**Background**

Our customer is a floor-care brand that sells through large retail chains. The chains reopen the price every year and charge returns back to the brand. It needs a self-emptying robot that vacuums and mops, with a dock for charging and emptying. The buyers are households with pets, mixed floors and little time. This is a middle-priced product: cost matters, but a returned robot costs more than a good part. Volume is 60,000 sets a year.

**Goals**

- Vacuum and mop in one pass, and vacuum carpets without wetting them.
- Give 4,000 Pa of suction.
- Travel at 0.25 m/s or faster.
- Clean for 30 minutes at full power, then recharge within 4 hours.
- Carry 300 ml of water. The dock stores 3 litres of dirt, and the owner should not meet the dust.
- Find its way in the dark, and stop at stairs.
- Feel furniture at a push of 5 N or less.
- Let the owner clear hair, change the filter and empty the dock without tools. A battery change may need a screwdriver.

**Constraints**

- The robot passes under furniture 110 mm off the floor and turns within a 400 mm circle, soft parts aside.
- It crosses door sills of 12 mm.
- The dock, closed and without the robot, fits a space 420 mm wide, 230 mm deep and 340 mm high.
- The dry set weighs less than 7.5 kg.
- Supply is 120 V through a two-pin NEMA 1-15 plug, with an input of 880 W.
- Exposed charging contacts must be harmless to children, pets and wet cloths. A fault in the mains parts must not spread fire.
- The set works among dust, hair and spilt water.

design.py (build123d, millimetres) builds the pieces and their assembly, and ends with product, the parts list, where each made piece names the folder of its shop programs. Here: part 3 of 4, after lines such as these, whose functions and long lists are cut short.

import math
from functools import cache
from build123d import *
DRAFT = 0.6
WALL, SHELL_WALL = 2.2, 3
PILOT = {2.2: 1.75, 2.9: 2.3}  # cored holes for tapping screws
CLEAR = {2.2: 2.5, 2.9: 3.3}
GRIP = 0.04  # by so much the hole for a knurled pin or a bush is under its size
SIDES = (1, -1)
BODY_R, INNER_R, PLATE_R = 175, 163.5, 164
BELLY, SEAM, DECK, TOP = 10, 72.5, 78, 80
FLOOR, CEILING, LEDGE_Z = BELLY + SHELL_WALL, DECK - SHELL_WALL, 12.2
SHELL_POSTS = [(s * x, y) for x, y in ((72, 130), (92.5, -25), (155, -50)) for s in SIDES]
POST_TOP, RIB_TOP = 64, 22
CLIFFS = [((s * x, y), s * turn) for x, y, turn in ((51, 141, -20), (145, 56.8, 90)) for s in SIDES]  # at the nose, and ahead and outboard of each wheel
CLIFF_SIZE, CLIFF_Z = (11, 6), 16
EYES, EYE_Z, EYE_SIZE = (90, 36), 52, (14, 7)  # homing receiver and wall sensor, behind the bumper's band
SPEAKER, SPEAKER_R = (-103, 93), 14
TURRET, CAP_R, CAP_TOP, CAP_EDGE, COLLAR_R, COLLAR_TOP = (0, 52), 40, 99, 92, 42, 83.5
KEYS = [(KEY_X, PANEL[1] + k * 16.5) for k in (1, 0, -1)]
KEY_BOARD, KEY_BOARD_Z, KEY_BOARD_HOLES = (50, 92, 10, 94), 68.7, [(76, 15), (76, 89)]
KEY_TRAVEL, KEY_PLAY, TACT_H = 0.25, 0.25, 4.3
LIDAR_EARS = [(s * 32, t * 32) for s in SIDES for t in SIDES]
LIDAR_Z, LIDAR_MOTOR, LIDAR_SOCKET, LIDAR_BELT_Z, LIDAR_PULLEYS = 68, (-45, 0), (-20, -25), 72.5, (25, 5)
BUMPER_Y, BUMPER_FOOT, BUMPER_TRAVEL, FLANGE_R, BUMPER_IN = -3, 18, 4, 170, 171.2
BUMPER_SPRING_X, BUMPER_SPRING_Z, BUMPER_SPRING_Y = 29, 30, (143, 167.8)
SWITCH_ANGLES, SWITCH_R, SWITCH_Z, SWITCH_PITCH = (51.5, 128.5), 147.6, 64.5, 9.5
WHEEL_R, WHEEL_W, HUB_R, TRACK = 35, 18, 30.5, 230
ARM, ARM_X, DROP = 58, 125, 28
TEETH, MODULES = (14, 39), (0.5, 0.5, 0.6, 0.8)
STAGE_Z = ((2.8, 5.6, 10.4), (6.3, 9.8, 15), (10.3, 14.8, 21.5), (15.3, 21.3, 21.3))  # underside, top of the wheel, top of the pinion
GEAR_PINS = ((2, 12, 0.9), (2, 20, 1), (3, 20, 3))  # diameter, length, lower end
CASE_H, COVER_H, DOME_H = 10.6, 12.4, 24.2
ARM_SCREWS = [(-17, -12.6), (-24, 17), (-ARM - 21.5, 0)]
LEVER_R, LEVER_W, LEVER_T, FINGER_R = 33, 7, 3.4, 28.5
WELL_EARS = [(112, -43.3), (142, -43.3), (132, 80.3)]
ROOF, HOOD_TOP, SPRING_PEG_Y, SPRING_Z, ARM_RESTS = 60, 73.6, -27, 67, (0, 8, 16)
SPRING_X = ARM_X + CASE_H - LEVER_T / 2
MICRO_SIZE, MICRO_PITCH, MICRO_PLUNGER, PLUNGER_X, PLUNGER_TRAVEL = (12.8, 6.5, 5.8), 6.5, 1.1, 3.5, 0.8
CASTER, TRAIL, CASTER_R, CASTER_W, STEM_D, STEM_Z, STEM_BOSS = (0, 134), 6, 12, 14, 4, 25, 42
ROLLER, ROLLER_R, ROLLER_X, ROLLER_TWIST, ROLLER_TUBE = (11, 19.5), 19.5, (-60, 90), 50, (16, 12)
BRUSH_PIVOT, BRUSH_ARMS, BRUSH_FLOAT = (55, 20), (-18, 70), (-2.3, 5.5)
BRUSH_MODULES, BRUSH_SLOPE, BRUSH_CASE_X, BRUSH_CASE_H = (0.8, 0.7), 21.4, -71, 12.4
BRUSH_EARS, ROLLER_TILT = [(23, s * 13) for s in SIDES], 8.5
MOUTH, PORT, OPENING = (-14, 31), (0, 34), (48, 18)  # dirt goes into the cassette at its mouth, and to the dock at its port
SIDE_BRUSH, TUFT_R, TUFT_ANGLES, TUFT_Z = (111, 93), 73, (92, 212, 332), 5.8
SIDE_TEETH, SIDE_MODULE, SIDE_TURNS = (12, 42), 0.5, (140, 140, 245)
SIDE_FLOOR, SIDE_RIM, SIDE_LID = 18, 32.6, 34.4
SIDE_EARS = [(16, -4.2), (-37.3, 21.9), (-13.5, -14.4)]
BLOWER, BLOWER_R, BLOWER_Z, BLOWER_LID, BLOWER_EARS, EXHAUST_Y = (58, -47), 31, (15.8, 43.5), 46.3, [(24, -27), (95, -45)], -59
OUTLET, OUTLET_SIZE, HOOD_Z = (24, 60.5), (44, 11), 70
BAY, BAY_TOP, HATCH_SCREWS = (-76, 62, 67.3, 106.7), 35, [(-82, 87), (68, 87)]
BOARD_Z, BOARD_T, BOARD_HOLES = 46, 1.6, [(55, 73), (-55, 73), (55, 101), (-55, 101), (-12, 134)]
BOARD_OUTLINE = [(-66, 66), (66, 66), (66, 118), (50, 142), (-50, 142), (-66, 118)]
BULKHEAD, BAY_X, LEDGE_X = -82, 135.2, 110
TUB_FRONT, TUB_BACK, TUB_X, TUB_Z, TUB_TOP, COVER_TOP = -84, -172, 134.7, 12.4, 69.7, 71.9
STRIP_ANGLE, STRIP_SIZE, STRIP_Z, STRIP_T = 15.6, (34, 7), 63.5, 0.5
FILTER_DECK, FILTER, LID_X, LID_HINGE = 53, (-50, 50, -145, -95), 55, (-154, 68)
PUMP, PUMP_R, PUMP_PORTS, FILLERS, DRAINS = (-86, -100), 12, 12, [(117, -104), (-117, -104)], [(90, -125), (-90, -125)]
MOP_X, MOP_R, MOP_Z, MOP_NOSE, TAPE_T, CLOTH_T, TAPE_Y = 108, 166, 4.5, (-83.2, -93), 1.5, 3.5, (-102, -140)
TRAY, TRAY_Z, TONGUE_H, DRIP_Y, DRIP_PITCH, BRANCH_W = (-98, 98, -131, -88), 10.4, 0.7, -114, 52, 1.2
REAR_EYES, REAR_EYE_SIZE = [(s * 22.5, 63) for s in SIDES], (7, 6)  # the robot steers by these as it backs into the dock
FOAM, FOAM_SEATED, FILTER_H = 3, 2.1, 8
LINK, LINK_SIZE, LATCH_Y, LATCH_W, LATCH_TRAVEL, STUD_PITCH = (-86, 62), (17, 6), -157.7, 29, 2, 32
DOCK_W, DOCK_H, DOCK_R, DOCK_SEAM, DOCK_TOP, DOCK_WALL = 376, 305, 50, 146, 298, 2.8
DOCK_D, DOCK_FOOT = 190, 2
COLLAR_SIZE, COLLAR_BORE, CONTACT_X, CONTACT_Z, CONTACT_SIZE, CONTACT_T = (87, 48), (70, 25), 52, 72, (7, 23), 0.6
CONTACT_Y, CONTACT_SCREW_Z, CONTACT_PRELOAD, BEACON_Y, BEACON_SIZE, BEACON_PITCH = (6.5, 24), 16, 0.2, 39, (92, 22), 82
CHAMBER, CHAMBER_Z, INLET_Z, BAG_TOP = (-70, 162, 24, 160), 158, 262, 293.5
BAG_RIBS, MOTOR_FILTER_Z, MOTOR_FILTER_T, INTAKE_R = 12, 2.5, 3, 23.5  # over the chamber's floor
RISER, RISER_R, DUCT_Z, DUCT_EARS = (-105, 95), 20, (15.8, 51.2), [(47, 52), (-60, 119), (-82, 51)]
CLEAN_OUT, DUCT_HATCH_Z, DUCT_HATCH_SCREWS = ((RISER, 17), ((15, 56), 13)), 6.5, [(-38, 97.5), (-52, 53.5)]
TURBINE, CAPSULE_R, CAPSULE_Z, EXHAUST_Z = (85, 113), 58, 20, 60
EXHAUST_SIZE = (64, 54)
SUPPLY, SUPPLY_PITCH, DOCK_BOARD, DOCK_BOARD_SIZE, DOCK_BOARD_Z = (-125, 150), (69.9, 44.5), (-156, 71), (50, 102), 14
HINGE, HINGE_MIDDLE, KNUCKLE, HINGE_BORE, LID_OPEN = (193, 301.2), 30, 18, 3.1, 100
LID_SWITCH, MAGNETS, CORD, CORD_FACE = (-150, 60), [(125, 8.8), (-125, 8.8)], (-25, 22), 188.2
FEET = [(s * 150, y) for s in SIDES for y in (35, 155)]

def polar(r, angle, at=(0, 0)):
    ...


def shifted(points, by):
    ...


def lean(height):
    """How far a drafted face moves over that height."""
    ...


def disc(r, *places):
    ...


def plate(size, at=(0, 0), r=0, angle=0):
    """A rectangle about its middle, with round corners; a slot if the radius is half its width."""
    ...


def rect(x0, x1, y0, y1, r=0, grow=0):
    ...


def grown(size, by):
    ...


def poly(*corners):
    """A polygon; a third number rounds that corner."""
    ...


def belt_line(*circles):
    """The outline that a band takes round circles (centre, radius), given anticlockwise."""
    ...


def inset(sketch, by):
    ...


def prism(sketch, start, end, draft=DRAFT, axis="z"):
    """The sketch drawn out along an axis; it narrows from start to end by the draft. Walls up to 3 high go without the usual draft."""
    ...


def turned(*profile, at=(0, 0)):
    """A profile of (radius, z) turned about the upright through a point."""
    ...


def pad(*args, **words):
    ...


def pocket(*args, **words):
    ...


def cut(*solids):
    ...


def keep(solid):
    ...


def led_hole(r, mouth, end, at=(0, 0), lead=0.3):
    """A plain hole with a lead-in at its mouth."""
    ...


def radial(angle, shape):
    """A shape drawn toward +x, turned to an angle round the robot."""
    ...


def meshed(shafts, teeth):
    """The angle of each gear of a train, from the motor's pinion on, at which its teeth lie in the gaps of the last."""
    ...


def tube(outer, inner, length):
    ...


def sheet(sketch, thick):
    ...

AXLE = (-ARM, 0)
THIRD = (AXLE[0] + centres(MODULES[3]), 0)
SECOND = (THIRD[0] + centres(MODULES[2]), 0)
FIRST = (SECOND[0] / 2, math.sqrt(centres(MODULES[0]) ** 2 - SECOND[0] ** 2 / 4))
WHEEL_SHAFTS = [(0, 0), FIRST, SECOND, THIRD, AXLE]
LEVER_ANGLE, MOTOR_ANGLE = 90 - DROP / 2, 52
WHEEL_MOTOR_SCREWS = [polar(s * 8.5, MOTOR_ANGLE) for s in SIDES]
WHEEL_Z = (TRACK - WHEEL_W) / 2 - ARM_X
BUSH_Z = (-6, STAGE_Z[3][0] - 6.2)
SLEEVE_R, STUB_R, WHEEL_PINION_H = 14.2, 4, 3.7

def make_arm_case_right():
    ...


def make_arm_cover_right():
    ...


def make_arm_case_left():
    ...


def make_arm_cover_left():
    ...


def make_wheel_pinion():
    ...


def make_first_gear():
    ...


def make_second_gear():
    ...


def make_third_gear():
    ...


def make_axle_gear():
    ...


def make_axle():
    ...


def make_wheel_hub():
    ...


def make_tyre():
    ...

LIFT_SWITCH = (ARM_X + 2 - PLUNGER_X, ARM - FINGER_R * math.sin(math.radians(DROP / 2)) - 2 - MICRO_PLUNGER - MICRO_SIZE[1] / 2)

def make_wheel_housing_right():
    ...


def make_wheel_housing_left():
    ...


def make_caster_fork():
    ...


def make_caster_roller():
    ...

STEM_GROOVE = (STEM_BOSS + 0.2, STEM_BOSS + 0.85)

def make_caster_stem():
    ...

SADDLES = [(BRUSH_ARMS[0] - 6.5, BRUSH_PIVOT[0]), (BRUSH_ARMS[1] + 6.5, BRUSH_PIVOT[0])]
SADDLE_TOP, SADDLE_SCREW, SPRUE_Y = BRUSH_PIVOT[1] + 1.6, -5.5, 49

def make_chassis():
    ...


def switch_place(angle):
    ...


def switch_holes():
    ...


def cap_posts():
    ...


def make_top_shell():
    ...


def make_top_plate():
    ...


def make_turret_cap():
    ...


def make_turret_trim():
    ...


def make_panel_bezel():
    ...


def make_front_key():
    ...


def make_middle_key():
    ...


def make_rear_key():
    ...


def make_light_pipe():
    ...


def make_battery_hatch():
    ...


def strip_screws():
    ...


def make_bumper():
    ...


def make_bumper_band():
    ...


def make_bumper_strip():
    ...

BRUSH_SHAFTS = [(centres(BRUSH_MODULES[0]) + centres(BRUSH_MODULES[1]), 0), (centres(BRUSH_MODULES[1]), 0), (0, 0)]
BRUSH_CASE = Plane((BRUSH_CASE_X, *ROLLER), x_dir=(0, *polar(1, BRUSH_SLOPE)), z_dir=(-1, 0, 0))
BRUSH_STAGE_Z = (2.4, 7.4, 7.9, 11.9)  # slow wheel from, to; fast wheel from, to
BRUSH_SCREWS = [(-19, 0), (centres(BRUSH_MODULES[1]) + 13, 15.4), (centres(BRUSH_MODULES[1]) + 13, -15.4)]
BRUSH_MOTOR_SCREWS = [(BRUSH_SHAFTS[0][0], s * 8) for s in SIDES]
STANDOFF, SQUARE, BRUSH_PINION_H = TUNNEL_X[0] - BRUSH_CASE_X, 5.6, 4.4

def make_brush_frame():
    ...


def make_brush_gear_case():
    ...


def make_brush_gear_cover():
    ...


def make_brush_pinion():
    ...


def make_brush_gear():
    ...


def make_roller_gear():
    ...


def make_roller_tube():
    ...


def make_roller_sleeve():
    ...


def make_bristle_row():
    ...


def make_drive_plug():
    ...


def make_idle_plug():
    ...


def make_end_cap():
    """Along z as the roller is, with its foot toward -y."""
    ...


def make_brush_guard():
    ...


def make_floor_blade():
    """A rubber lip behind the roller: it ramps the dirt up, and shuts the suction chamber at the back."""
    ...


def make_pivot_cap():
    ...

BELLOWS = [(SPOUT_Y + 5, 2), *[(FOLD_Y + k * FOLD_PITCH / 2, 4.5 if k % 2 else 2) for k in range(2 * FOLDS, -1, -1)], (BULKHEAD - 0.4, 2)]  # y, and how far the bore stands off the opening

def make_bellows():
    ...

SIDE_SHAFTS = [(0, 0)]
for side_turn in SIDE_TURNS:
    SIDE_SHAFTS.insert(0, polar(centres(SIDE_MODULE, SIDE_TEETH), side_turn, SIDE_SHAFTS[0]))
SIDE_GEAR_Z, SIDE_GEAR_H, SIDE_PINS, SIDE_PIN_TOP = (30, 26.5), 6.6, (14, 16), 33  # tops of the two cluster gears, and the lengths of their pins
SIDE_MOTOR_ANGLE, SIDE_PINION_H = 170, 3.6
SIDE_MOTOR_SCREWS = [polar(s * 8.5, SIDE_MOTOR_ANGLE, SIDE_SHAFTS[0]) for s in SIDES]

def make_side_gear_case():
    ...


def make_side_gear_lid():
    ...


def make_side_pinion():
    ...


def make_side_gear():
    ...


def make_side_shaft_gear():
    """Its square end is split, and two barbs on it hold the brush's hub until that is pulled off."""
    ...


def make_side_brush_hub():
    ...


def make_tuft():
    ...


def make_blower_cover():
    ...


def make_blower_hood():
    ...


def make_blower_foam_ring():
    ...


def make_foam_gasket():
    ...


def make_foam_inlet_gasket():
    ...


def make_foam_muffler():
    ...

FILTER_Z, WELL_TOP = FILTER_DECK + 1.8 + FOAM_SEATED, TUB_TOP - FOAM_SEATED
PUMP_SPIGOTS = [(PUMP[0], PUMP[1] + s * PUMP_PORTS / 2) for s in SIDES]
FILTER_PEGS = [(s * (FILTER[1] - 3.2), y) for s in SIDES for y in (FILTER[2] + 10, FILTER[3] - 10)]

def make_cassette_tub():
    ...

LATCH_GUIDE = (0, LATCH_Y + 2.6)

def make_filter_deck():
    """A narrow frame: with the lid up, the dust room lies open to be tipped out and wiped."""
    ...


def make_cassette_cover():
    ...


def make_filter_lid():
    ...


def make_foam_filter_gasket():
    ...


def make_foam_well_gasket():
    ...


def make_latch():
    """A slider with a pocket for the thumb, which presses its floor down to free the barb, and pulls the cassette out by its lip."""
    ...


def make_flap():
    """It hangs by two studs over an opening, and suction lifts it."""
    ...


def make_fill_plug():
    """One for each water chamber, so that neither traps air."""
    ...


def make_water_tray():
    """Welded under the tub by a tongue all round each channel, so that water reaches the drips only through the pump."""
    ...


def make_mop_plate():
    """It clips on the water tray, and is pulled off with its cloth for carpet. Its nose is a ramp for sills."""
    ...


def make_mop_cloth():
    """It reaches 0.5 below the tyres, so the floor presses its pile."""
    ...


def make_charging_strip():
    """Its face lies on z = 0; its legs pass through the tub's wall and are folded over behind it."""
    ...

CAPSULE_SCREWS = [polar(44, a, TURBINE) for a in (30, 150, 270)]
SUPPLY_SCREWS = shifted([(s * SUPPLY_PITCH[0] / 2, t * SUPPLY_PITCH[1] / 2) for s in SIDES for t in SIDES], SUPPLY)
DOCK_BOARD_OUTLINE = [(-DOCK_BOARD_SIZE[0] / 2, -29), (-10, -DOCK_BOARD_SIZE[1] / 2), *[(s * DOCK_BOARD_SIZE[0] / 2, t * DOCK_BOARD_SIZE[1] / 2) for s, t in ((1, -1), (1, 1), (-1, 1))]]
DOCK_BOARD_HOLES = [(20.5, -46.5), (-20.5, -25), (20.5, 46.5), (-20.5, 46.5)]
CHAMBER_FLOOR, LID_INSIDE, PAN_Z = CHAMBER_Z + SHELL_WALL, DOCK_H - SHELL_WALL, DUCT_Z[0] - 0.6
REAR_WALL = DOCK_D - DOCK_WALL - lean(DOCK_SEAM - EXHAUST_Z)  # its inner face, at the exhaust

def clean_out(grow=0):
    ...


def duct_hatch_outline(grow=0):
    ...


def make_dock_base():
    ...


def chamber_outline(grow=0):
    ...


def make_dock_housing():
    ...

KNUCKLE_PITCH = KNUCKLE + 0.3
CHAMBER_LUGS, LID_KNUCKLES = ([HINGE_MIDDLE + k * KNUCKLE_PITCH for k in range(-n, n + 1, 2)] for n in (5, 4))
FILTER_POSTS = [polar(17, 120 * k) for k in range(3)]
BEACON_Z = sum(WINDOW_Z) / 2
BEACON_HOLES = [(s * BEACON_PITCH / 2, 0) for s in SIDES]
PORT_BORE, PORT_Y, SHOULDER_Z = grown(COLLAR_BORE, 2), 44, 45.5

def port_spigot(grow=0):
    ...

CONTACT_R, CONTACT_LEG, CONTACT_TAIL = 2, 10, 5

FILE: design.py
def make_dock_contact():
    """A leaf spring whose nose stands out of the dock's front; drawn in the dock's frame at x = 0."""
    t, r, (face, tail) = CONTACT_T, CONTACT_R, (CONTACT_Y[0], CONTACT_Y[1] + 2)
    low, high, end = CONTACT_Z - CONTACT_SIZE[1] / 2, CONTACT_Z + CONTACT_SIZE[1] / 2, CONTACT_SCREW_Z - CONTACT_TAIL
    with BuildPart() as contact:
        pad(poly((tail, end), (tail + t, end), (tail + t, low + t, r + t), (face + t, low + t, r), (face + t, high - t, r), (face + CONTACT_LEG, high - t),
                 (face + CONTACT_LEG, high), (face, high, r + t), (face, low, r + t), (tail, low, r)), -CONTACT_SIZE[0] / 2, CONTACT_SIZE[0] / 2, 0, "x")
        pocket(disc(CLEAR[2.2] / 2, (0, CONTACT_SCREW_Z)), tail - 1, tail + 1, 0, "y")
    return contact.part


def duct_outline(grow=0):
    return belt_line(((-36, 43), 7 + grow), ((36, 43), 7 + grow), ((30, 60), 12 + grow), (RISER, 24 + grow))


def duct_flange():
    return duct_outline() + [belt_line((ear, 4), (polar(*root, ear), 5)) for ear, root in zip(DUCT_EARS, ((8, 180), (14, 250), (8, 65)))]


def duct_mouth():
    """The dock front's spigot lies in it."""
    half, top = PORT_BORE[0] / 2 + 2.15, DUCT_Z[1] + 1
    return prism(port_spigot(0.15) + poly((-half, PORT[1]), (half, PORT[1]), (half + 0.2, top), (-half - 0.2, top)), 34, 39.6, 0, "y")


def make_duct_pan():
    with BuildPart() as pan:
        pad(duct_outline(), DUCT_Z[1], PAN_Z)
        pad(duct_flange() - duct_outline(-1), DUCT_Z[1], DUCT_Z[1] - 2)
        pocket(duct_outline(-2), DUCT_Z[1], PAN_Z + 2)
        pocket(clean_out(0.2), PAN_Z, PAN_Z + 2)
        cut(duct_mouth())
        pocket(disc(CLEAR[2.9] / 2, *DUCT_EARS), DUCT_Z[1] - 2, DUCT_Z[1])
    return pan.part


def make_duct_hatch():
    """Its crown lies flush with the duct's floor, and the rib in it is a grip."""
    under, crown = DUCT_HATCH_Z - 2, PAN_Z + 2
    (a, _), (b, _) = CLEAN_OUT
    with BuildPart() as hatch:
        pad(duct_hatch_outline(), under, DUCT_HATCH_Z)
        pad(clean_out(), DUCT_HATCH_Z, crown)
        pocket(clean_out(-2) - belt_line((a, 0.7), (b, 0.7)), under, crown - 2)
        pocket(disc(CLEAR[2.9] / 2, *DUCT_HATCH_SCREWS), under, DUCT_HATCH_Z)
    return hatch.part


def hatch_gasket_outline():
    return clean_out(4.4) - clean_out(0.4)


def make_foam_hatch_gasket():
    return sheet(hatch_gasket_outline(), FOAM)


def make_duct_lid():
    top = DUCT_Z[1] + 2
    with BuildPart() as lid:
        pad(duct_flange(), DUCT_Z[1], top)
        pad(rect(-39.2, 39.2, SHOULDER_Z, DUCT_Z[1]) - port_spigot(0.15), 37.2, 38.8, 0, "y")  # closes the mouth over the spigot
        pad(disc(RISER_R + 2.5, RISER), top, top + 25)  # so deep that the riser's top stands within the elbow's funnel
        cut(turned((0, top), (RISER_R + 0.05, top), (RISER_R + 0.3, top + 24.3), (RISER_R + 1, top + 25), (0, top + 25), at=RISER))
        pocket(disc(RISER_R - 2, RISER) + disc(CLEAR[2.9] / 2, *DUCT_EARS), DUCT_Z[1], top)
    return lid.part


ELBOW_Z = INLET_Z - 22
RISER_TOP, ELBOW_MOUTH, FUNNEL_R = ELBOW_Z - FOAM_SEATED, ELBOW_Z - 15, RISER_R + 4.5


def make_riser():
    return tube(2 * RISER_R, 2 * RISER_R - 4, RISER_TOP - DUCT_Z[1] - 2)


def riser_gasket_outline():
    return disc(RISER_R) - disc(RISER_R - 3)


def make_foam_riser_gasket():
    return sheet(riser_gasket_outline(), FOAM)


def elbow_cores():
    """The two bores of the elbow, about the riser's axis."""
    upright = turned((0, INLET_Z + 17), (RISER_R - 2.4, INLET_Z + 17), (RISER_R - 2, ELBOW_Z), (RISER_R + 0.22, ELBOW_Z), (RISER_R + 0.3, ELBOW_Z - 7),
                     (FUNNEL_R, ELBOW_MOUTH), (FUNNEL_R, ELBOW_MOUTH - 1), (0, ELBOW_MOUTH - 1))
    return upright, prism(disc(15.7, (0, INLET_Z)), 5, CHAMBER[0] - RISER[0] + 11, -DRAFT, "x") - upright


def make_elbow():
    wall = CHAMBER[0] - SHELL_WALL + lean(DOCK_TOP - INLET_Z - 22) - RISER[0]
    fin = poly((10, ELBOW_Z + 3), (wall, ELBOW_Z), (wall, INLET_Z), (wall + 2.8, INLET_Z), (wall + 2.8, INLET_Z + 19.7), (wall, INLET_Z + 19.7), (wall, INLET_Z + 22), (10, INLET_Z + 18))
    with BuildPart() as elbow:
        add(turned((0, INLET_Z + 19.6), (RISER_R - 0.4, INLET_Z + 19, 1.5), (RISER_R, ELBOW_Z + 3), (RISER_R + 2, ELBOW_Z + 1), (RISER_R + 2, ELBOW_Z - 6),
                   (FUNNEL_R + 1.8, ELBOW_MOUTH + 1), (FUNNEL_R + 1.8, ELBOW_MOUTH), (0, ELBOW_MOUTH)))
        pad(fin, -1.5, 1.5, 0, "y")  # butts on the chamber's wall, and keys into it
        pad(disc(18, (0, INLET_Z)), 0, CHAMBER[0] - RISER[0] + 10, 0, "x")
        cut(*elbow_cores())
    return elbow.part


SPOUT_END = REAR_WALL - FOAM_SEATED - 0.1 - TURBINE[1]


def exhaust_outline(grow=0):
    return plate(grown(EXHAUST_SIZE, grow), (0, EXHAUST_Z), 4 + grow)


def capsule_window():
    return prism(exhaust_outline(-3), CAPSULE_R - 16, CAPSULE_R + 1, -DRAFT, "y")


def make_motor_capsule():
    floor = CAPSULE_Z + 2.2
    with BuildPart() as capsule:
        pad(disc(CAPSULE_R), DOCK_SEAM + 4, CAPSULE_Z)
        add(prism(exhaust_outline(2.4) - exhaust_outline(), SPOUT_END, 42, -DRAFT, "y"))  # leads all the exhaust to the vents, past the electrics
        pocket(disc(CAPSULE_R - 2.2), DOCK_SEAM + 4, floor)
        pad(disc(21.8) - disc(20), floor, floor + 12)  # socket of the lower mount
        pocket(disc(CLEAR[2.9] / 2, *shifted(CAPSULE_SCREWS, (-TURBINE[0], -TURBINE[1]))) + disc(1.9, (-40, 0)), CAPSULE_Z, floor)  # the lead fills its hole
        cut(capsule_window())
    return capsule.part


TURBINE_Z = (28, 36, 106, 148)  # lower bearing, motor, fan housing, its top


def make_lower_mount():
    with BuildPart() as mount:
        add(turned((5, CAPSULE_Z + 2.2), (20.2, CAPSULE_Z + 2.2), (20.2, TURBINE_Z[1]), (12.8, TURBINE_Z[1]), (12.8, TURBINE_Z[0]), (5, TURBINE_Z[0])))
    return mount.part


def make_upper_mount():
    top = TURBINE_Z[3]
    with BuildPart() as mount:
        add(turned((51.8, top - 8), (CAPSULE_R - 2.3, top - 8), (CAPSULE_R - 2.2, top + 4), (29, top + 4), (26.6, CHAMBER_Z + 1.4), (25, CHAMBER_Z + 1.4), (25, top), (51.8, top)))
    return mount.part


def lid_seal_outline():
    return chamber_outline(5) - chamber_outline(1)


def motor_filter_outline():
    return disc(35.7) - disc(1.5, *FILTER_POSTS)


def exhaust_foam_outline():
    return plate(grown(EXHAUST_SIZE, 0.3), r=4)


def exhaust_gasket_outline():
    return plate(grown(EXHAUST_SIZE, 3.4), r=7.4) - plate(grown(EXHAUST_SIZE, -0.6), r=3.4)


def make_foam_exhaust_gasket():
    return sheet(exhaust_gasket_outline(), FOAM)


def make_exhaust_foam():
    return sheet(exhaust_foam_outline(), 10)


def make_foam_lid_seal():
    return sheet(lid_seal_outline(), FOAM)


def make_foam_motor_filter():
    return sheet(motor_filter_outline(), MOTOR_FILTER_T)


# ---------------------------------------------------------------- circuit boards, bare

def bare_board(outline, holes, screw):
    return sheet(outline - disc(CLEAR[screw] / 2 - 0.05, *holes), BOARD_T)


def make_main_board():
    return bare_board(poly(*BOARD_OUTLINE), BOARD_HOLES, 2.9)


def make_key_board():
    return bare_board(rect(*KEY_BOARD), KEY_BOARD_HOLES, 2.2)


def make_dock_board():
    return bare_board(poly(*DOCK_BOARD_OUTLINE), DOCK_BOARD_HOLES, 2.9)


def make_beacon_board():
    return bare_board(plate(BEACON_SIZE), BEACON_HOLES, 2.2)

# ---------------------------------------------------------------- springs: wire, outside, coils, free length, fitted length

LEVER_EYE = polar(LEVER_R, LEVER_ANGLE + DROP, (ARM, WHEEL_R))
WHEEL_SPRING = (0.8, 7, 52, 54, round(LEVER_EYE[0] - LEVER_W / 2 - SPRING_PEG_Y, 1))  # so soft that the dry robot sinks on to the arms' rests
BUMPER_SPRING = (0.5, 7, 14, 32, round(BUMPER_SPRING_Y[1] - BUMPER_SPRING_Y[0], 1))
LATCH_SPRING = (0.45, 5, 8, 17, round(TUB_TOP - 3 - FILTER_DECK - 1.8, 1))


def coil(wire, outer, coils, free, fitted):
    return tube(outer, outer - 2 * wire, fitted)


def make_wheel_spring():
    return coil(*WHEEL_SPRING)


def make_bumper_spring():
    return coil(*BUMPER_SPRING)


def make_latch_spring():
    return coil(*LATCH_SPRING)


# ---------------------------------------------------------------- standard parts

def round_part(*profile):
    with BuildPart() as part:
        add(turned(*profile))
    return part.part


@cache
def screw(d, length):
    """Pan head with a cross recess: a tapping screw in 2.2 and 2.9, ISO 7045 in M2 and M2.5."""
    head, high, tip = (0.95 * d, 0.83 * d, (0.1 * d, 0.8 * d)) if d in PILOT else (d, d - 0.4, (0.38 * d, 0.12 * d))
    with BuildPart() as part:
        add(turned((0, -length), (tip[0], -length), (d / 2, tip[1] - length), (d / 2, 0), (head, 0), (head, 0.55 * high), (0.62 * head, high), (0, high)))
        pocket(plate((d, d / 5)) + plate((d / 5, d)), high, high / 2, 0)
    return part.part


@cache
def dowel(d, length):
    return round_part((0, 0), (0.4 * d, 0), (d / 2, d / 10), (d / 2, length - d / 10), (0.4 * d, length), (0, length))


def make_e_clip():
    return sheet(disc(3.5) - disc(1.6) - poly((0, 1.3), (0, -1.3), (1.5, -1.3), (3.6, -1.6), (3.6, 1.6), (1.5, 1.3)), 0.6)


def make_foot():
    return round_part((0, 0), (6, 0), (5.05, -DOCK_FOOT), (0, -DOCK_FOOT))


# ---------------------------------------------------------------- motors: the face on z = 0, the shaft toward +z

WHEEL_MOTOR, BRUSH_MOTOR, SIDE_MOTOR = (24.4, 30.8, 6.4, 2), (27.7, 37.8, 10, 2.3), (32, 19.5, 6.4, 2)  # can, length, boss, shaft
MOTOR_HOLES = {WHEEL_MOTOR: (8.5, 2.5), BRUSH_MOTOR: (8, 2.5), SIDE_MOTOR: (8.5, 2)}  # radius, thread
WHEEL_PINION_Z, BRUSH_PINION_Z, SIDE_PINION_Z, MOTOR_TAPPED = 2.4, 7.6, 26.7, 3.6


def motor_can(motor):
    (d, length, boss, shaft), (r, thread) = motor, MOTOR_HOLES[motor]
    bore = shaft / 2 + 0.02
    with BuildPart() as can:
        add(turned((bore, 1.7), (boss / 2, 1.7), (boss / 2, 0), (d / 2, 0, 0.8), (d / 2, -length), (boss / 2, -length), (boss / 2, -length - 1.2), (bore, -length - 1.2)))
        pocket(disc(thread / 2, (r, 0), (-r, 0)), 0, -MOTOR_TAPPED, 0)
        pad(Sketch() + [plate((2.4, 0.5), (0, s * (d / 2 - 3))) for s in SIDES], -length, -length - 3.5, 0)  # solder tags
    return can.part


def motor_shaft(motor, out, tail=1.2):
    r = motor[3] / 2
    return round_part((0, out), (r - 0.3, out), (r, out - 0.3), (r, -motor[1] - tail), (0, -motor[1] - tail))


def make_encoder_board():
    """On the wheel motor's tags: Hall sensor and a keyed socket."""
    end = -WHEEL_MOTOR[1]
    with BuildPart() as board:
        pad(disc(12) - disc(3.3) - [plate((2.4, 0.5), (0, s * (WHEEL_MOTOR[0] / 2 - 3))) for s in SIDES], end - 1.3, end - 2.5, 0)
        pad(plate((1.6, 4), (-8.2, 0)) + plate((3.6, 10), (9, 0)), end - 2.5, end - 7, 0)
    return board.part


def make_encoder_magnet():
    return round_part((1, -WHEEL_MOTOR[1] - 4), (6.5, -WHEEL_MOTOR[1] - 4), (6.5, -WHEEL_MOTOR[1] - 7), (1, -WHEEL_MOTOR[1] - 7))


def impeller(r, eye, floor, top, shaft_end, blades):
    with BuildPart() as wheel:
        add(turned((0, shaft_end), (r / 12, shaft_end), (r / 12, floor), (r, floor), (r, floor + 1.2), (eye / 2, floor + 1.2), (eye / 5, floor + 6), (0, floor + 6)))
        add([radial(360 * k / blades, prism(poly(polar(eye, 0), polar(eye, 5), polar(r - 0.3, -38), polar(r - 0.3, -41)), floor + 1.2, top, 0)) for k in range(blades)])
    return wheel.part


def make_blower_case():
    (low, high), spout = BLOWER_Z, (0, 35, -30.5, EXHAUST_Y - 1 - BLOWER[1])
    with BuildPart() as case:
        pad(disc(BLOWER_R) + rect(*spout), low, high, 0)
        pad(disc(13.9), FLOOR + 0.5, BLOWER_LID + 1.8, 0)  # motor below, inlet above
        pocket(disc(BLOWER_R - 1.5) + rect(0, 40, spout[2] + 1.5, spout[3] - 1.5), low + 9, high - 1.5, 0)
        pocket(disc(12.6), high - 2, BLOWER_LID + 2, 0)
        pocket(disc(2.1), low, low + 9, 0)
        pad(plate((10, 3.6), (0, BLOWER_R - 2.7)), high, high + 4, 0)  # socket
    return case.part


def make_blower_impeller():
    return impeller(25, 12, BLOWER_Z[0] + 9.5, BLOWER_Z[1] - 2.5, BLOWER_Z[0], 9)


def make_turbine_stator():
    foot, motor, fan, top = TURBINE_Z
    with BuildPart() as stator:
        add(turned((0, foot), (13, foot), (13, motor), (30, motor, 4), (33, fan - 12), (52, fan), (52, top, 4), (20, top), (20, top - 1), (51, top - 1, 3), (51, fan + 14), (3.95, fan + 14), (3.95, foot + 2), (0, foot + 2)))
        add([radial(a, prism(rect(28, 44, -6, 6, 1), motor + 8, motor + 20, 0)) for a in (0, 180)])  # brush holders
        pocket(Sketch() + [plate((7, 18), polar(43, a), 2, a) for a in range(30, 360, 60)], fan - 12, fan + 14, 0)  # the air leaves over the motor
    return stator.part


def make_turbine_rotor():
    return impeller(47, 20, TURBINE_Z[2] + 15, TURBINE_Z[3] - 6, TURBINE_Z[0] + 2, 11)


# ---------------------------------------------------------------- lidar, about its own axis

def make_lidar_base():
    under = LIDAR_Z - 2
    with BuildPart() as base:
        pad(disc(32), under - 4, LIDAR_Z + 1.5, 0)
        pad(Sketch() + [belt_line((at, r), ((0, 0), 16)) for at, r in [(LIDAR_MOTOR, 13), *[(ear, 4) for ear in LIDAR_EARS]]], under, LIDAR_Z, 0)
        pad(plate((12, 5), LIDAR_SOCKET), under - 6, under, 0)  # its mouth faces the rear
        pocket(disc(CLEAR[2.9] / 2, *LIDAR_EARS) + disc(1.5, LIDAR_MOTOR), under, LIDAR_Z, 0)
        pocket(disc(15.05), under - 1, LIDAR_Z + 1.5, 0)  # bearing
    return base.part


def pulley_profile(r):
    return [(r + 1, LIDAR_BELT_Z - 2), (r + 1, LIDAR_BELT_Z - 0.8), (r, LIDAR_BELT_Z - 0.8), (r, LIDAR_BELT_Z + 0.8), (r + 1, LIDAR_BELT_Z + 0.8), (r + 1, LIDAR_BELT_Z + 2)]


def make_lidar_head():
    beam = (COLLAR_TOP + CAP_EDGE) / 2
    with BuildPart() as head:
        add(turned((0, LIDAR_Z - 3), (15, LIDAR_Z - 3), (15, LIDAR_BELT_Z - 2), *pulley_profile(LIDAR_PULLEYS[0]), (31, LIDAR_BELT_Z + 4), (31, CAP_TOP - 3.5, 2), (0, CAP_TOP - 3.5)))
        pocket(disc(3.6, (-11, beam)) + disc(2.4, (12, beam)), 23, 32, 0, "y")  # camera and laser
    return head.part


def make_lidar_motor():
    return round_part((0, LIDAR_Z - 14.3), (12.2, LIDAR_Z - 14.3, 0.8), (12.2, LIDAR_Z - 2), (1.02, LIDAR_Z - 2), (1.02, LIDAR_Z - 12), (0, LIDAR_Z - 12))


def make_lidar_pulley():
    return round_part((0, LIDAR_Z - 12), (1, LIDAR_Z - 12), (1, LIDAR_BELT_Z - 2), *pulley_profile(LIDAR_PULLEYS[1]), (0, LIDAR_BELT_Z + 2))


def make_lidar_belt():
    run = lambda by: belt_line(((0, 0), LIDAR_PULLEYS[0] + by), (LIDAR_MOTOR, LIDAR_PULLEYS[1] + by))
    with BuildPart() as belt:
        pad(run(1.5) - run(0), LIDAR_BELT_Z - 0.75, LIDAR_BELT_Z + 0.75, 0)
    return belt.part


# ---------------------------------------------------------------- battery, sensors, switches

def make_battery():
    """Four 18650 cells, two by two, under their protection board."""
    x0, x1, y0, y1 = BAY
    with BuildPart() as pack:
        pad(plate((y1 - y0 - 1, 19), ((y0 + y1) / 2, BELLY + 11.5), 9.5), x0 + 1.5, x1 - 1.5, 0, "x")
        pad(rect(x0 + 16, x1 - 16, y0 + 6, y1 - 6, 2) - rect(x0, x1, y0 + 15, y1 - 15), BAY_TOP - 6, BAY_TOP, 0)  # the lead lies in the channel
        pad(plate((8, 12), (x1 - 10, (y0 + y1) / 2)), BAY_TOP - 6, BAY_TOP - 0.3, 0)  # keyed socket at the far end, so that the pack comes 90 out of the bay on its lead
    return pack.part


def make_cliff_sensor():
    with BuildPart() as sensor:
        pad(plate(CLIFF_SIZE), 0, 11, 0)
        pad(plate((7, 4)), 11, 15, 0)  # socket
        pocket(disc(1.6, (-2.6, 0), (2.6, 0)), 0, 2, 0)
    return sensor.part


def make_eye():
    """Its nose sits in the chassis wall, toward +z."""
    with BuildPart() as sensor:
        pad(plate(EYE_SIZE), 0, 3, 0)
        pad(plate(grown(EYE_SIZE, 1.5)), -7, 0, 0)
        pocket(disc(2, (-3.5, 0), (3.5, 0)), 3, 1, 0)
    return sensor.part


def make_rear_receiver():
    """Its nose sits in the cassette's wall, toward +z."""
    with BuildPart() as sensor:
        pad(plate(REAR_EYE_SIZE), 0, 2, 0)
        pad(plate(grown(REAR_EYE_SIZE, 1)), -5, 0, 0)
        pocket(disc(2), 2, 1, 0)
    return sensor.part


def make_speaker():
    return round_part((0, 1.5), (6, 2), (SPEAKER_R - 2, 0.6), (SPEAKER_R - 2, 0), (SPEAKER_R, 0), (SPEAKER_R, 2.4), (9, 3.2), (9, 5.5), (0, 5.5))


LEVER_HINGE, LEVER_LIFT = (-8.6, 7.6, 3.2), 12.5


def make_lever_switch():
    with BuildPart() as case:
        pad(rect(-9.9, 9.9, -2.9, 7.3) - disc(1.175, *[(s * SWITCH_PITCH / 2, 0) for s in SIDES]), 0, 6.4, 0)
        pocket(disc(0.65, LEVER_HINGE[:2]), 1.3, 5.1, 0)
        pad(Sketch() + [plate((0.5, 6.4), (x, -6.1)) for x in (-8, 0.8, 8)], 1.6, 4.8, 0)
    return case.part


def make_switch_lever():
    with BuildPart() as lever:
        pad(disc(0.6, LEVER_HINGE[:2]) + plate((16, 0.3), polar(8, LEVER_LIFT, LEVER_HINGE), 0, LEVER_LIFT), 1.4, 5, 0)
    return lever.part


def make_micro_switch():
    """About its middle, the plunger toward +y."""
    length, deep, thick = MICRO_SIZE
    with BuildPart() as case:
        pad(plate((length, deep)) - disc(1, *[(s * MICRO_PITCH / 2, 0) for s in SIDES]), -thick / 2, thick / 2, 0)
        pocket(rect(PLUNGER_X - 0.65, PLUNGER_X + 0.65, deep / 2 - 2, deep), -1.5, 1.5, 0)
        pad(Sketch() + [plate((0.9, 3.5), (k * 5.08, -deep / 2 - 1.75)) for k in (-1, 0, 1)], -0.2, 0.2, 0)
    return case.part


def make_plunger():
    with BuildPart() as plunger:
        pad(rect(PLUNGER_X - 0.6, PLUNGER_X + 0.6, MICRO_SIZE[1] / 2 - 1.8, MICRO_SIZE[1] / 2 + MICRO_PLUNGER), -1.45, 1.45, 0)
    return plunger.part


def make_key_switch():
    with BuildPart() as body:
        pad(plate((6, 6)), 0, 3.5, 0)
        pocket(disc(1.8), 3.5, 2 - KEY_TRAVEL, 0)
    return body.part


def make_key_switch_button():
    return round_part((0, 2), (1.75, 2), (1.75, TACT_H), (0, TACT_H))


def link_half(wall, pins):
    """Pressed into a wall from behind, its face toward +z."""
    with BuildPart() as half:
        pad(plate(LINK_SIZE), 0, wall, 0)
        pad(plate(grown(LINK_SIZE, 1.2)), -3, 0, 0)
        pad(disc(0.9, *[((k - 2.5) * 2.7, 0) for k in range(6)]), wall, wall + pins, 0)
    return half.part


def make_pump():
    floor = TUB_Z + 2
    ports = shifted(PUMP_SPIGOTS, (-PUMP[0], -PUMP[1]))
    with BuildPart() as pump:
        add(turned((0, floor), (PUMP_R, floor), (PUMP_R, floor + 18), (10.2, floor + 19), (10.2, floor + 42, 1), (0, floor + 42)))
        pad(disc(1.45, *ports), floor, TUB_Z + TONGUE_H, 0)
        pocket(disc(0.9, *ports), TUB_Z, floor + 6, 0)
        pocket(rect(-0.9, 0.9, ports[0][1], ports[1][1]), floor + 4, floor + 6, 0)
    return pump.part


def make_filter():
    x0, x1, y0, y1 = FILTER
    pleats = [(x, 1 + (FILTER_H - 2) * (k % 2)) for k, x in enumerate(range(x0 + 2, x1, 2))]
    with BuildPart() as cartridge:
        pad(rect(*FILTER) - rect(*FILTER, 0, -2), 0, FILTER_H, 0)
        pad(poly(*[(x, z - 0.8) for x, z in pleats], *[(x, z + 0.8) for x, z in pleats[::-1]]), y0 + 1, y1 - 1, 0, "y")
        pad(disc(2.9, *FILTER_PEGS), 0, FILTER_H, 0)
        cut(*[led_hole(1.25, FILTER_H, FILTER_H - 4, at) for at in FILTER_PEGS])
    return cartridge.part


def make_mop_tape():
    return sheet(plate((130, 16)), TAPE_T)


SHUTTER_LIFT = 38  # it shuts the bag's mouth


def shutter_outline(lift=0, grow=0):
    """The slide in the bag's collar, or with its lift the slot for it; its shoulders stop it when the mouth is shut."""
    y, foot = RISER[1], INLET_Z - 58
    return rect(y - 30, y + 30, foot, foot + 6 + lift, 0, grow) + rect(y - 27, y + 27, foot, INLET_Z + 30, 0, grow)


def make_bag_shutter():
    """Drawn open, with the elbow through it. Its tab lies over the bag, and a pull on it shuts the mouth before it lifts the bag."""
    x, y = CHAMBER[0] + 4, RISER[1]
    with BuildPart() as shutter:
        pad(shutter_outline(), x, x + 1, 0, "x")
        pocket(disc(18.6, (y, INLET_Z)), x - 1, x + 2, 0, "x")
        pad(poly((x, INLET_Z + 29), (x + 1, INLET_Z + 29), (x + 1, BAG_TOP), (x + 16, BAG_TOP), (x + 16, BAG_TOP + 0.8), (x, BAG_TOP + 0.8)), y - 12, y + 12, 0, "y")
    return shutter.part


def make_bag():
    x0, x1, y0, y1 = CHAMBER
    outline, floor = rect(x0 + 6, x1 - 4, y0 + 3, y1 - 3, 14), CHAMBER_FLOOR + BAG_RIBS
    with BuildPart() as bag:
        pad(outline, floor, BAG_TOP, 0)
        pocket(inset(outline, 1), floor + 1, BAG_TOP - 1, 0)
        pad(plate((70, 92), (RISER[1], INLET_Z - 16), 6), x0 + 3, x0 + 6.5, 0, "x")  # card collar
        pocket(shutter_outline(SHUTTER_LIFT, 0.2), x0 + 4, x0 + 5.2, 0, "x")
        pocket(disc(17.6, (RISER[1], INLET_Z)), x0, x0 + 8, 0, "x")  # it grips the elbow
    return bag.part


def make_supply():
    with BuildPart() as supply:
        pad(plate((76.2, 50.8)) - disc(1.6, *shifted(SUPPLY_SCREWS, (-SUPPLY[0], -SUPPLY[1]))), 0, BOARD_T, 0)
        pad(plate((22, 24), (2, 0), 2) + disc(8, (-20, 6)), BOARD_T, 25, 0)  # transformer and reservoir
        pad(disc(4, (21, 10), (21, -2)) + plate((30, 3), (0, -19)), BOARD_T, 18, 0)
        pad(plate((7, 12), (-33, 0)) + plate((7, 16), (33, 0)), BOARD_T, 11, 0)  # sockets
    return supply.part


def make_strain_relief():
    """For a hole of 11.1 with flats 10 apart, in a wall of 2.4 at most; its cone snaps behind the wall."""
    with BuildPart() as bush:
        add(turned((0, -9), (4.65, -9), (6.05, -2.5), (5.45, -2.5), (5.45, 0), (0, 0)))
        keep(prism(plate((20, 9.8)), -9, 0, 0))
        pad(disc(7.05) & plate((15, 12.4)), 0, 6, 0)
        pocket(disc(3.1), -9, 6, 0)
        pocket(plate((20, 0.3)), -9, 0, 0)  # between its halves
    return bush.part


def make_hinge_pin():
    """Knurled where the outermost lug grips it."""
    length, knurl = 5.5 * KNUCKLE_PITCH - 0.6, (HINGE_BORE + GRIP) / 2
    return round_part((0, 0), (knurl, 0), (knurl, KNUCKLE / 3 - 0.5), (1.5, KNUCKLE / 3), (1.5, length - 0.5), (1.1, length), (0, length))


def make_magnet():
    return round_part((0, 0), (2.85, 0), (3, 0.2), (3, 2.8), (2.85, 3), (0, 3))


def make_mains_plug():
    """NEMA 1-15P, lying on the floor with its blades toward +y."""
    with BuildPart() as plug:
        pad(plate((23, 14), (0, 7), 3), 0, 20, 0, "y")
        pad(plate((12, 11), (0, 7), 4), 0, -15, 4, "y")
        pad(Sketch() + [plate((1.5, 6.35), (s * 6.35, 7)) for s in SIDES], 20, 36, 0, "y")
    return plug.part


# ---------------------------------------------------------------- places

ROBOT_TURNS, ROBOT_HEIGHT, DOCK_AT = (-20, 76, -2), 162.8, (139, 34.5)
ROBOT_TURN = Rot(0, 0, ROBOT_TURNS[0]) * Rot(ROBOT_TURNS[1], 0, 0) * Rot(0, 0, ROBOT_TURNS[2])
ROBOT, DOCK = Pos(0, 0, ROBOT_HEIGHT) * ROBOT_TURN, Pos(*DOCK_AT)
X, Y, Z, LEFT, BACK, DOWN = (1, 0, 0), (0, 1, 0), (0, 0, 1), (-1, 0, 0), (0, -1, 0), (0, 0, -1)
FLIP = Rot(180, 0, 0)
WHEEL_ANGLES, BRUSH_ANGLES, SIDE_ANGLES = meshed(WHEEL_SHAFTS, TEETH), meshed(BRUSH_SHAFTS, TEETH), meshed(SIDE_SHAFTS, SIDE_TEETH)


def facing(at, z_dir, x_dir=None):
    """A place whose z points along a direction; its y points up where it can."""
    x_dir = x_dir or (X if abs(z_dir[2]) > 0.9 else (-z_dir[1], z_dir[0], 0))
    return Plane(at, x_dir=x_dir, z_dir=z_dir).location


def on(frame, at=(0, 0), z=0, turn=0):
    return frame * Pos(*at, z) * Rot(0, 0, turn)


def arm(s, at=(0, 0), z=0, turn=0):
    return on(ROBOT * facing((s * ARM_X, ARM, WHEEL_R), (s, 0, 0), (0, *polar(1, DROP))), (at[0], s * at[1]), z, s * turn)


def rim(angle, r, z):
    return ROBOT * facing((*polar(r, angle), z), (*polar(1, angle), 0))


def lift_switch(s):
    return ROBOT * facing((s * LIFT_SWITCH[0], LIFT_SWITCH[1], ROOF + MICRO_SIZE[2] / 2), (0, 0, s), (s, 0, 0))


def tub_y(y, z):
    """Where the tub's front or back face, which is at y at the top, lies at a height."""
    return y + math.copysign(lean(TUB_TOP - z), TUB_FRONT + TUB_BACK - 2 * y)


CASE, SIDE, LIDAR = ROBOT * BRUSH_CASE.location, on(ROBOT, SIDE_BRUSH), on(ROBOT, TURRET)
ROLLER_AT = ROBOT * facing((0, *ROLLER), X, Y)
ROLLER_TURN = BRUSH_SLOPE - BRUSH_ANGLES[2]
CASTER_AXLE = (0, CASTER[1] - TRAIL, CASTER_R)
LID_SWITCH_AT = DOCK * facing((LID_SWITCH[0] - PLUNGER_X, LID_SWITCH[1], DOCK_TOP - DOCK_WALL - MICRO_SIZE[1] / 2), BACK)
BEACON = DOCK * facing((0, BEACON_Y + BOARD_T, BEACON_Z), BACK)
HINGE_PINS = [facing((x - s * KNUCKLE / 2, *HINGE), (s, 0, 0)) for x, s in zip((CHAMBER_LUGS[0], CHAMBER_LUGS[-1]), SIDES)]
PIVOT_PINS = [facing((x - s * 4.5, *BRUSH_PIVOT), (s, 0, 0)) for (x, _), s in zip(SADDLES, SIDES)]
PLUG_AT = (CORD[0] + 70, DOCK_D + 60)

if __name__ == "__main__":
    small, medium, long = screw(2.2, 6.5), screw(2.9, 9.5), screw(2.9, 13)
    wheel_motor, wheel_shaft = motor_can(WHEEL_MOTOR), motor_shaft(WHEEL_MOTOR, WHEEL_PINION_Z + WHEEL_PINION_H, 7.5)
    encoder_board, encoder_magnet, wheel_pinion = make_encoder_board(), make_encoder_magnet(), make_wheel_pinion()
    first_gear, second_gear, third_gear, axle_gear = make_first_gear(), make_second_gear(), make_third_gear(), make_axle_gear()
    axle, axle_bush, wheel_hub, tyre, wheel_spring = make_axle(), tube(10, 6, 6), make_wheel_hub(), make_tyre(), make_wheel_spring()
    micro_switch, plunger, lever_switch, switch_lever = make_micro_switch(), make_plunger(), make_lever_switch(), make_switch_lever()
    bristle_row, pivot_cap, side_gear, tuft, blower_foam_ring, gasket = make_bristle_row(), make_pivot_cap(), make_side_gear(), make_tuft(), make_blower_foam_ring(), make_foam_gasket()
    cliff_sensor, eye, bumper_spring, key_switch, key_button = make_cliff_sensor(), make_eye(), make_bumper_spring(), make_key_switch(), make_key_switch_button()
    flap, fill_plug, charging_strip, mop_tape, rear_receiver = make_flap(), make_fill_plug(), make_charging_strip(), make_mop_tape(), make_rear_receiver()
    contact, foot, hinge_pin, magnet = make_dock_contact(), make_foot(), make_hinge_pin(), make_magnet()
    assembly = Compound(children=[
        ROBOT * make_chassis(),  # Chassis-1
        ROBOT * make_top_shell(),  # Top shell-1
        *[on(ROBOT, at, POST_TOP - 2) * FLIP * long for at in SHELL_POSTS],  # Shell screw
        ROBOT * make_top_plate(),  # Top plate-1
        LIDAR * make_turret_cap(),  # Turret cap-1
        on(LIDAR, z=CAP_TOP - 0.9) * make_turret_trim(),  # Turret trim-1
        *[on(ROBOT, at, CEILING) * FLIP * long for at in cap_posts()],  # Cap screw
        ROBOT * make_panel_bezel(),  # Panel bezel-1
        ROBOT * make_front_key(),  # Front key-1
        ROBOT * make_middle_key(),  # Middle key-1
        ROBOT * make_rear_key(),  # Rear key-1
        ROBOT * make_light_pipe(),  # Light pipe-1
        on(ROBOT, z=KEY_BOARD_Z - BOARD_T) * make_key_board(),  # Key board-1
        *[on(ROBOT, at, KEY_BOARD_Z - BOARD_T) * FLIP * small for at in KEY_BOARD_HOLES],  # Key board screw
        *[on(ROBOT, at, KEY_BOARD_Z) * key_switch for at in KEYS],  # Key switch
        *[on(ROBOT, at, KEY_BOARD_Z) * key_button for at in KEYS],  # Key switch button
        on(ROBOT, z=BOARD_Z) * make_main_board(),  # Main board-1
        *[on(ROBOT, at, BOARD_Z + BOARD_T) * medium for at in BOARD_HOLES],  # Main board screw
        ROBOT * make_battery(),  # Battery-1
        ROBOT * make_battery_hatch(),  # Battery hatch-1
        *[on(ROBOT, at, BELLY) * FLIP * medium for at in HATCH_SCREWS],  # Hatch screw
        *[on(ROBOT, at, CLIFF_Z, turn) * cliff_sensor for at, turn in CLIFFS],  # Cliff sensor
        rim(EYES[0], INNER_R - 2.35, EYE_Z) * eye,  # Homing receiver-1
        rim(EYES[1], INNER_R - 2.35, EYE_Z) * eye,  # Wall sensor-1
        on(ROBOT, SPEAKER, FLOOR) * make_speaker(),  # Loudspeaker-1
        LIDAR * make_lidar_base(),  # Lidar base-1
        LIDAR * make_lidar_head(),  # Lidar head-1
        on(LIDAR, LIDAR_MOTOR) * make_lidar_motor(),  # Lidar motor-1
        on(LIDAR, LIDAR_MOTOR) * make_lidar_pulley(),  # Lidar pulley-1
        LIDAR * make_lidar_belt(),  # Lidar belt-1
        *[on(LIDAR, at, LIDAR_Z - 2) * FLIP * medium for at in LIDAR_EARS],  # Lidar screw

        ROBOT * make_bumper(),  # Bumper-1
        ROBOT * make_bumper_band(),  # Bumper band-1
        ROBOT * make_bumper_strip(),  # Bumper strip-1
        *[on(ROBOT, at, BUMPER_FOOT - 2) * FLIP * small for at in strip_screws()],  # Strip screw
        *[ROBOT * facing((s * BUMPER_SPRING_X, BUMPER_SPRING_Y[0], BUMPER_SPRING_Z), Y) * bumper_spring for s in SIDES],  # Bumper spring
        *[ROBOT * switch_place(a) * lever_switch for a in SWITCH_ANGLES],  # Bumper switch
        *[ROBOT * switch_place(a) * switch_lever for a in SWITCH_ANGLES],  # Bumper switch lever
        *[on(ROBOT, at, SWITCH_Z) * FLIP * screw(2.2, 13) for at in switch_holes()],  # Switch screw

        ROBOT * make_wheel_housing_right(),  # Wheel housing right-1
        on(ROBOT, turn=180) * make_wheel_housing_left(),  # Wheel housing left-1
        *[on(ROBOT, (s * x, y), WHEEL_R + 2) * medium for s in SIDES for x, y in WELL_EARS],  # Housing screw
        arm(1) * make_arm_case_right(),  # Arm case right-1
        arm(-1) * make_arm_case_left(),  # Arm case left-1
        arm(1) * make_arm_cover_right(),  # Arm cover right-1
        arm(-1) * make_arm_cover_left(),  # Arm cover left-1
        *[arm(s, at, COVER_H) * small for s in SIDES for at in ARM_SCREWS],  # Arm screw
        *[arm(s, turn=MOTOR_ANGLE) * wheel_motor for s in SIDES],  # Wheel motor
        *[arm(s) * wheel_shaft for s in SIDES],  # Wheel motor shaft
        *[arm(s, turn=MOTOR_ANGLE) * encoder_board for s in SIDES],  # Encoder board
        *[arm(s) * encoder_magnet for s in SIDES],  # Encoder magnet
        *[arm(s, at, 2) * screw(2.5, 5) for s in SIDES for at in WHEEL_MOTOR_SCREWS],  # Wheel motor screw
        *[arm(s, z=WHEEL_PINION_Z) * wheel_pinion for s in SIDES],  # Wheel pinion
        *[arm(s, FIRST, STAGE_Z[0][0], WHEEL_ANGLES[1]) * first_gear for s in SIDES],  # First gear
        *[arm(s, SECOND, STAGE_Z[1][0], WHEEL_ANGLES[2]) * second_gear for s in SIDES],  # Second gear
        *[arm(s, THIRD, STAGE_Z[2][0], WHEEL_ANGLES[3]) * third_gear for s in SIDES],  # Third gear
        *[arm(s, AXLE, STAGE_Z[3][0], WHEEL_ANGLES[4]) * axle_gear for s in SIDES],  # Axle gear
        *[arm(s, FIRST, GEAR_PINS[0][2]) * dowel(*GEAR_PINS[0][:2]) for s in SIDES],  # First pin
        *[arm(s, SECOND, GEAR_PINS[1][2]) * dowel(*GEAR_PINS[1][:2]) for s in SIDES],  # Second pin
        *[arm(s, THIRD, GEAR_PINS[2][2]) * dowel(*GEAR_PINS[2][:2]) for s in SIDES],  # Third pin
        *[arm(s, AXLE) * axle for s in SIDES],  # Axle
        *[arm(s, AXLE, BUSH_Z[0]) * axle_bush for s in SIDES],  # Inner bush
        *[arm(s, AXLE, BUSH_Z[1]) * axle_bush for s in SIDES],  # Outer bush
        *[arm(s, AXLE, WHEEL_Z) * wheel_hub for s in SIDES],  # Wheel hub
        *[arm(s, AXLE, WHEEL_Z) * tyre for s in SIDES],  # Tyre
        *[ROBOT * facing((s * SPRING_X, SPRING_PEG_Y, SPRING_Z), Y) * wheel_spring for s in SIDES],  # Wheel spring
        *[lift_switch(s) * micro_switch for s in SIDES],  # Lift switch
        *[lift_switch(s) * plunger for s in SIDES],  # Lift switch plunger
        on(ROBOT, CASTER) * make_caster_fork(),  # Caster fork-1
        on(ROBOT, CASTER) * make_caster_stem(),  # Caster stem-1
        on(ROBOT, CASTER, STEM_GROOVE[0]) * make_e_clip(),  # Caster clip-1
        ROBOT * facing(CASTER_AXLE, X) * make_caster_roller(),  # Caster roller-1
        on(ROBOT * facing(CASTER_AXLE, X), z=-10) * dowel(2.5, 20),  # Caster pin-1

        ROBOT * make_brush_frame(),  # Brush frame-1
        ROBOT * make_brush_guard(),  # Brush guard-1
        ROBOT * make_floor_blade(),  # Floor blade-1
        ROBOT * make_bellows(),  # Bellows-1
        ROBOT * facing((MOUTH[0], BELLOWS[-1][0], MOUTH[1]), BACK) * make_foam_inlet_gasket(),  # Foam inlet gasket-1
        *[ROBOT * place * dowel(3, 16) for place in PIVOT_PINS],  # Pivot pin
        *[on(ROBOT, at, SADDLE_TOP) * pivot_cap for at in SADDLES],  # Pivot cap
        *[on(ROBOT, (x, y + SADDLE_SCREW), SADDLE_TOP + 2) * medium for x, y in SADDLES],  # Pivot screw
        CASE * make_brush_gear_case(),  # Brush gear case-1
        CASE * make_brush_gear_cover(),  # Brush gear cover-1
        *[on(CASE, at, BRUSH_CASE_H + 1.7) * small for at in BRUSH_SCREWS],  # Brush cover screw
        *[on(CASE, at, 1.9) * small for at in BRUSH_EARS],  # Brush case screw
        on(CASE, BRUSH_SHAFTS[0], turn=90) * motor_can(BRUSH_MOTOR),  # Brush motor-1
        on(CASE, BRUSH_SHAFTS[0]) * motor_shaft(BRUSH_MOTOR, BRUSH_PINION_Z + BRUSH_PINION_H),  # Brush motor shaft-1
        *[on(CASE, at, 1.9) * screw(2.5, 5) for at in BRUSH_MOTOR_SCREWS],  # Brush motor screw
        on(CASE, BRUSH_SHAFTS[0], BRUSH_PINION_Z) * make_brush_pinion(),  # Brush pinion-1
        on(CASE, BRUSH_SHAFTS[1], BRUSH_STAGE_Z[3], BRUSH_ANGLES[1]) * FLIP * make_brush_gear(),  # Brush gear-1
        on(CASE, BRUSH_SHAFTS[1], -2.5) * dowel(3, 16),  # Brush gear pin-1
        on(CASE, turn=BRUSH_ANGLES[2]) * make_roller_gear(),  # Roller gear-1
        on(CASE, z=-STANDOFF) * tube(19, 13, 5),  # Roller bearing outer ring-1
        on(CASE, z=-STANDOFF) * tube(12.9, 10, 5),  # Roller bearing inner ring-1
        on(ROLLER_AT, z=ROLLER_X[0]) * make_roller_tube(),  # Roller tube-1
        on(ROLLER_AT, z=ROLLER_X[0]) * make_roller_sleeve(),  # Roller sleeve-1
        *[on(ROLLER_AT, z=ROLLER_X[0], turn=s * 90 - ROLLER_TWIST / 2) * bristle_row for s in SIDES],  # Bristle row
        on(ROLLER_AT, z=ROLLER_X[0], turn=ROLLER_TURN) * make_drive_plug(),  # Drive plug-1
        on(ROLLER_AT, z=ROLLER_X[1]) * FLIP * make_idle_plug(),  # Idle plug-1

        on(ROLLER_AT, z=ROLLER_X[1] - 4.5) * dowel(4, 12),  # Idle pin-1
        on(ROLLER_AT, z=ROLLER_X[1] + 3) * tube(8, 4.04, 4),  # Idle bush-1
        ROLLER_AT * make_end_cap(),  # End cap-1

        SIDE * make_side_gear_case(),  # Side gear case-1
        SIDE * make_side_gear_lid(),  # Side gear lid-1
        *[on(SIDE, at, SIDE_LID) * medium for at in SIDE_EARS],  # Side case screw
        on(SIDE, SIDE_SHAFTS[0], SIDE_LID, SIDE_MOTOR_ANGLE) * FLIP * motor_can(SIDE_MOTOR),  # Side motor-1
        on(SIDE, SIDE_SHAFTS[0], SIDE_LID) * FLIP * motor_shaft(SIDE_MOTOR, SIDE_LID - SIDE_PINION_Z),  # Side motor shaft-1
        *[on(SIDE, at, SIDE_RIM) * FLIP * screw(2, 4) for at in SIDE_MOTOR_SCREWS],  # Side motor screw
        on(SIDE, SIDE_SHAFTS[0], SIDE_PINION_Z + SIDE_PINION_H) * FLIP * make_side_pinion(),  # Side pinion-1
        on(SIDE, SIDE_SHAFTS[1], SIDE_GEAR_Z[0], SIDE_ANGLES[1]) * FLIP * side_gear,  # Upper side gear-1
        on(SIDE, SIDE_SHAFTS[2], SIDE_GEAR_Z[1], SIDE_ANGLES[2]) * FLIP * side_gear,  # Lower side gear-1
        on(SIDE, SIDE_SHAFTS[1], SIDE_PIN_TOP) * FLIP * dowel(2, SIDE_PINS[0]),  # Upper side pin-1
        on(SIDE, SIDE_SHAFTS[2], SIDE_PIN_TOP) * FLIP * dowel(2, SIDE_PINS[1]),  # Lower side pin-1
        on(SIDE, turn=SIDE_ANGLES[3]) * make_side_shaft_gear(),  # Side shaft gear-1
        on(SIDE, turn=TUFT_ANGLES[0]) * make_side_brush_hub(),  # Side brush hub-1
        *[on(SIDE, turn=a) * tuft for a in TUFT_ANGLES],  # Bristle tuft

        on(ROBOT, BLOWER) * make_blower_case(),  # Blower-1
        on(ROBOT, BLOWER) * make_blower_impeller(),  # Blower impeller-1
        *[on(ROBOT, BLOWER, z) * blower_foam_ring for z in (FLOOR, BLOWER_LID - 4)],  # Blower foam ring
        ROBOT * make_blower_cover(),  # Blower cover-1
        ROBOT * make_blower_hood(),  # Blower hood-1
        *[on(ROBOT, at, BLOWER_LID + 1.8) * medium for at in BLOWER_EARS],  # Blower screw
        *[ROBOT * facing((OUTLET[0], y, OUTLET[1]), Y) * gasket for y in (BULKHEAD + 1.4, BULKHEAD - 3.1)],  # Foam gasket
        ROBOT * facing((114, EXHAUST_Y - 10.3, (FLOOR + BLOWER_LID) / 2), X) * make_foam_muffler(),  # Foam muffler-1
        ROBOT * facing((LINK[0], BULKHEAD + 1.6, LINK[1]), BACK) * link_half(1.6, 2),  # Pump connector-1

        ROBOT * make_cassette_tub(),  # Cassette tub-1
        ROBOT * make_filter_deck(),  # Filter deck-1
        ROBOT * make_cassette_cover(),  # Cassette cover-1
        ROBOT * make_filter_lid(),  # Filter lid-1
        on(ROBOT, z=TUB_TOP - FOAM) * make_foam_well_gasket(),  # Foam well gasket-1
        on(ROBOT, z=FILTER_Z) * make_filter(),  # Filter-1
        on(ROBOT, z=FILTER_Z - FOAM) * make_foam_filter_gasket(),  # Foam filter gasket-1
        ROBOT * make_latch(),  # Latch-1
        on(ROBOT, LATCH_GUIDE, FILTER_DECK + 1.8) * make_latch_spring(),  # Latch spring-1
        ROBOT * facing((MOUTH[0], tub_y(TUB_FRONT, MOUTH[1]) - 2, MOUTH[1]), Y) * flap,  # Inlet flap-1
        ROBOT * facing((PORT[0], tub_y(TUB_BACK, PORT[1]), PORT[1]), Y) * flap,  # Emptying flap-1
        *[on(ROBOT, at) * fill_plug for at in FILLERS],  # Fill plug
        on(ROBOT, PUMP) * make_pump(),  # Water pump-1
        ROBOT * facing((LINK[0], TUB_FRONT - 2.15, LINK[1]), Y) * link_half(2, 0.15),  # Pump connector pad-1
        *[rim(s * STRIP_ANGLE - 90, BODY_R + 0.05, STRIP_Z) * charging_strip for s in SIDES],  # Charging strip
        *[ROBOT * facing((x, tub_y(TUB_BACK, z - 4) + 2, z), BACK) * rear_receiver for x, z in REAR_EYES],  # Rear receiver
        ROBOT * make_water_tray(),  # Water tray-1
        ROBOT * make_mop_plate(),  # Mop plate-1
        *[on(ROBOT, (0, y), MOP_Z - TAPE_T) * mop_tape for y in TAPE_Y],  # Hook and loop tape
        on(ROBOT, z=MOP_Z - TAPE_T - CLOTH_T) * make_mop_cloth(),  # Mop cloth-1

        DOCK * make_dock_base(),  # Dock base-1
        *[on(DOCK, at, DOCK_FOOT) * foot for at in FEET],  # Foot
        DOCK * make_dock_housing(),  # Dock housing-1
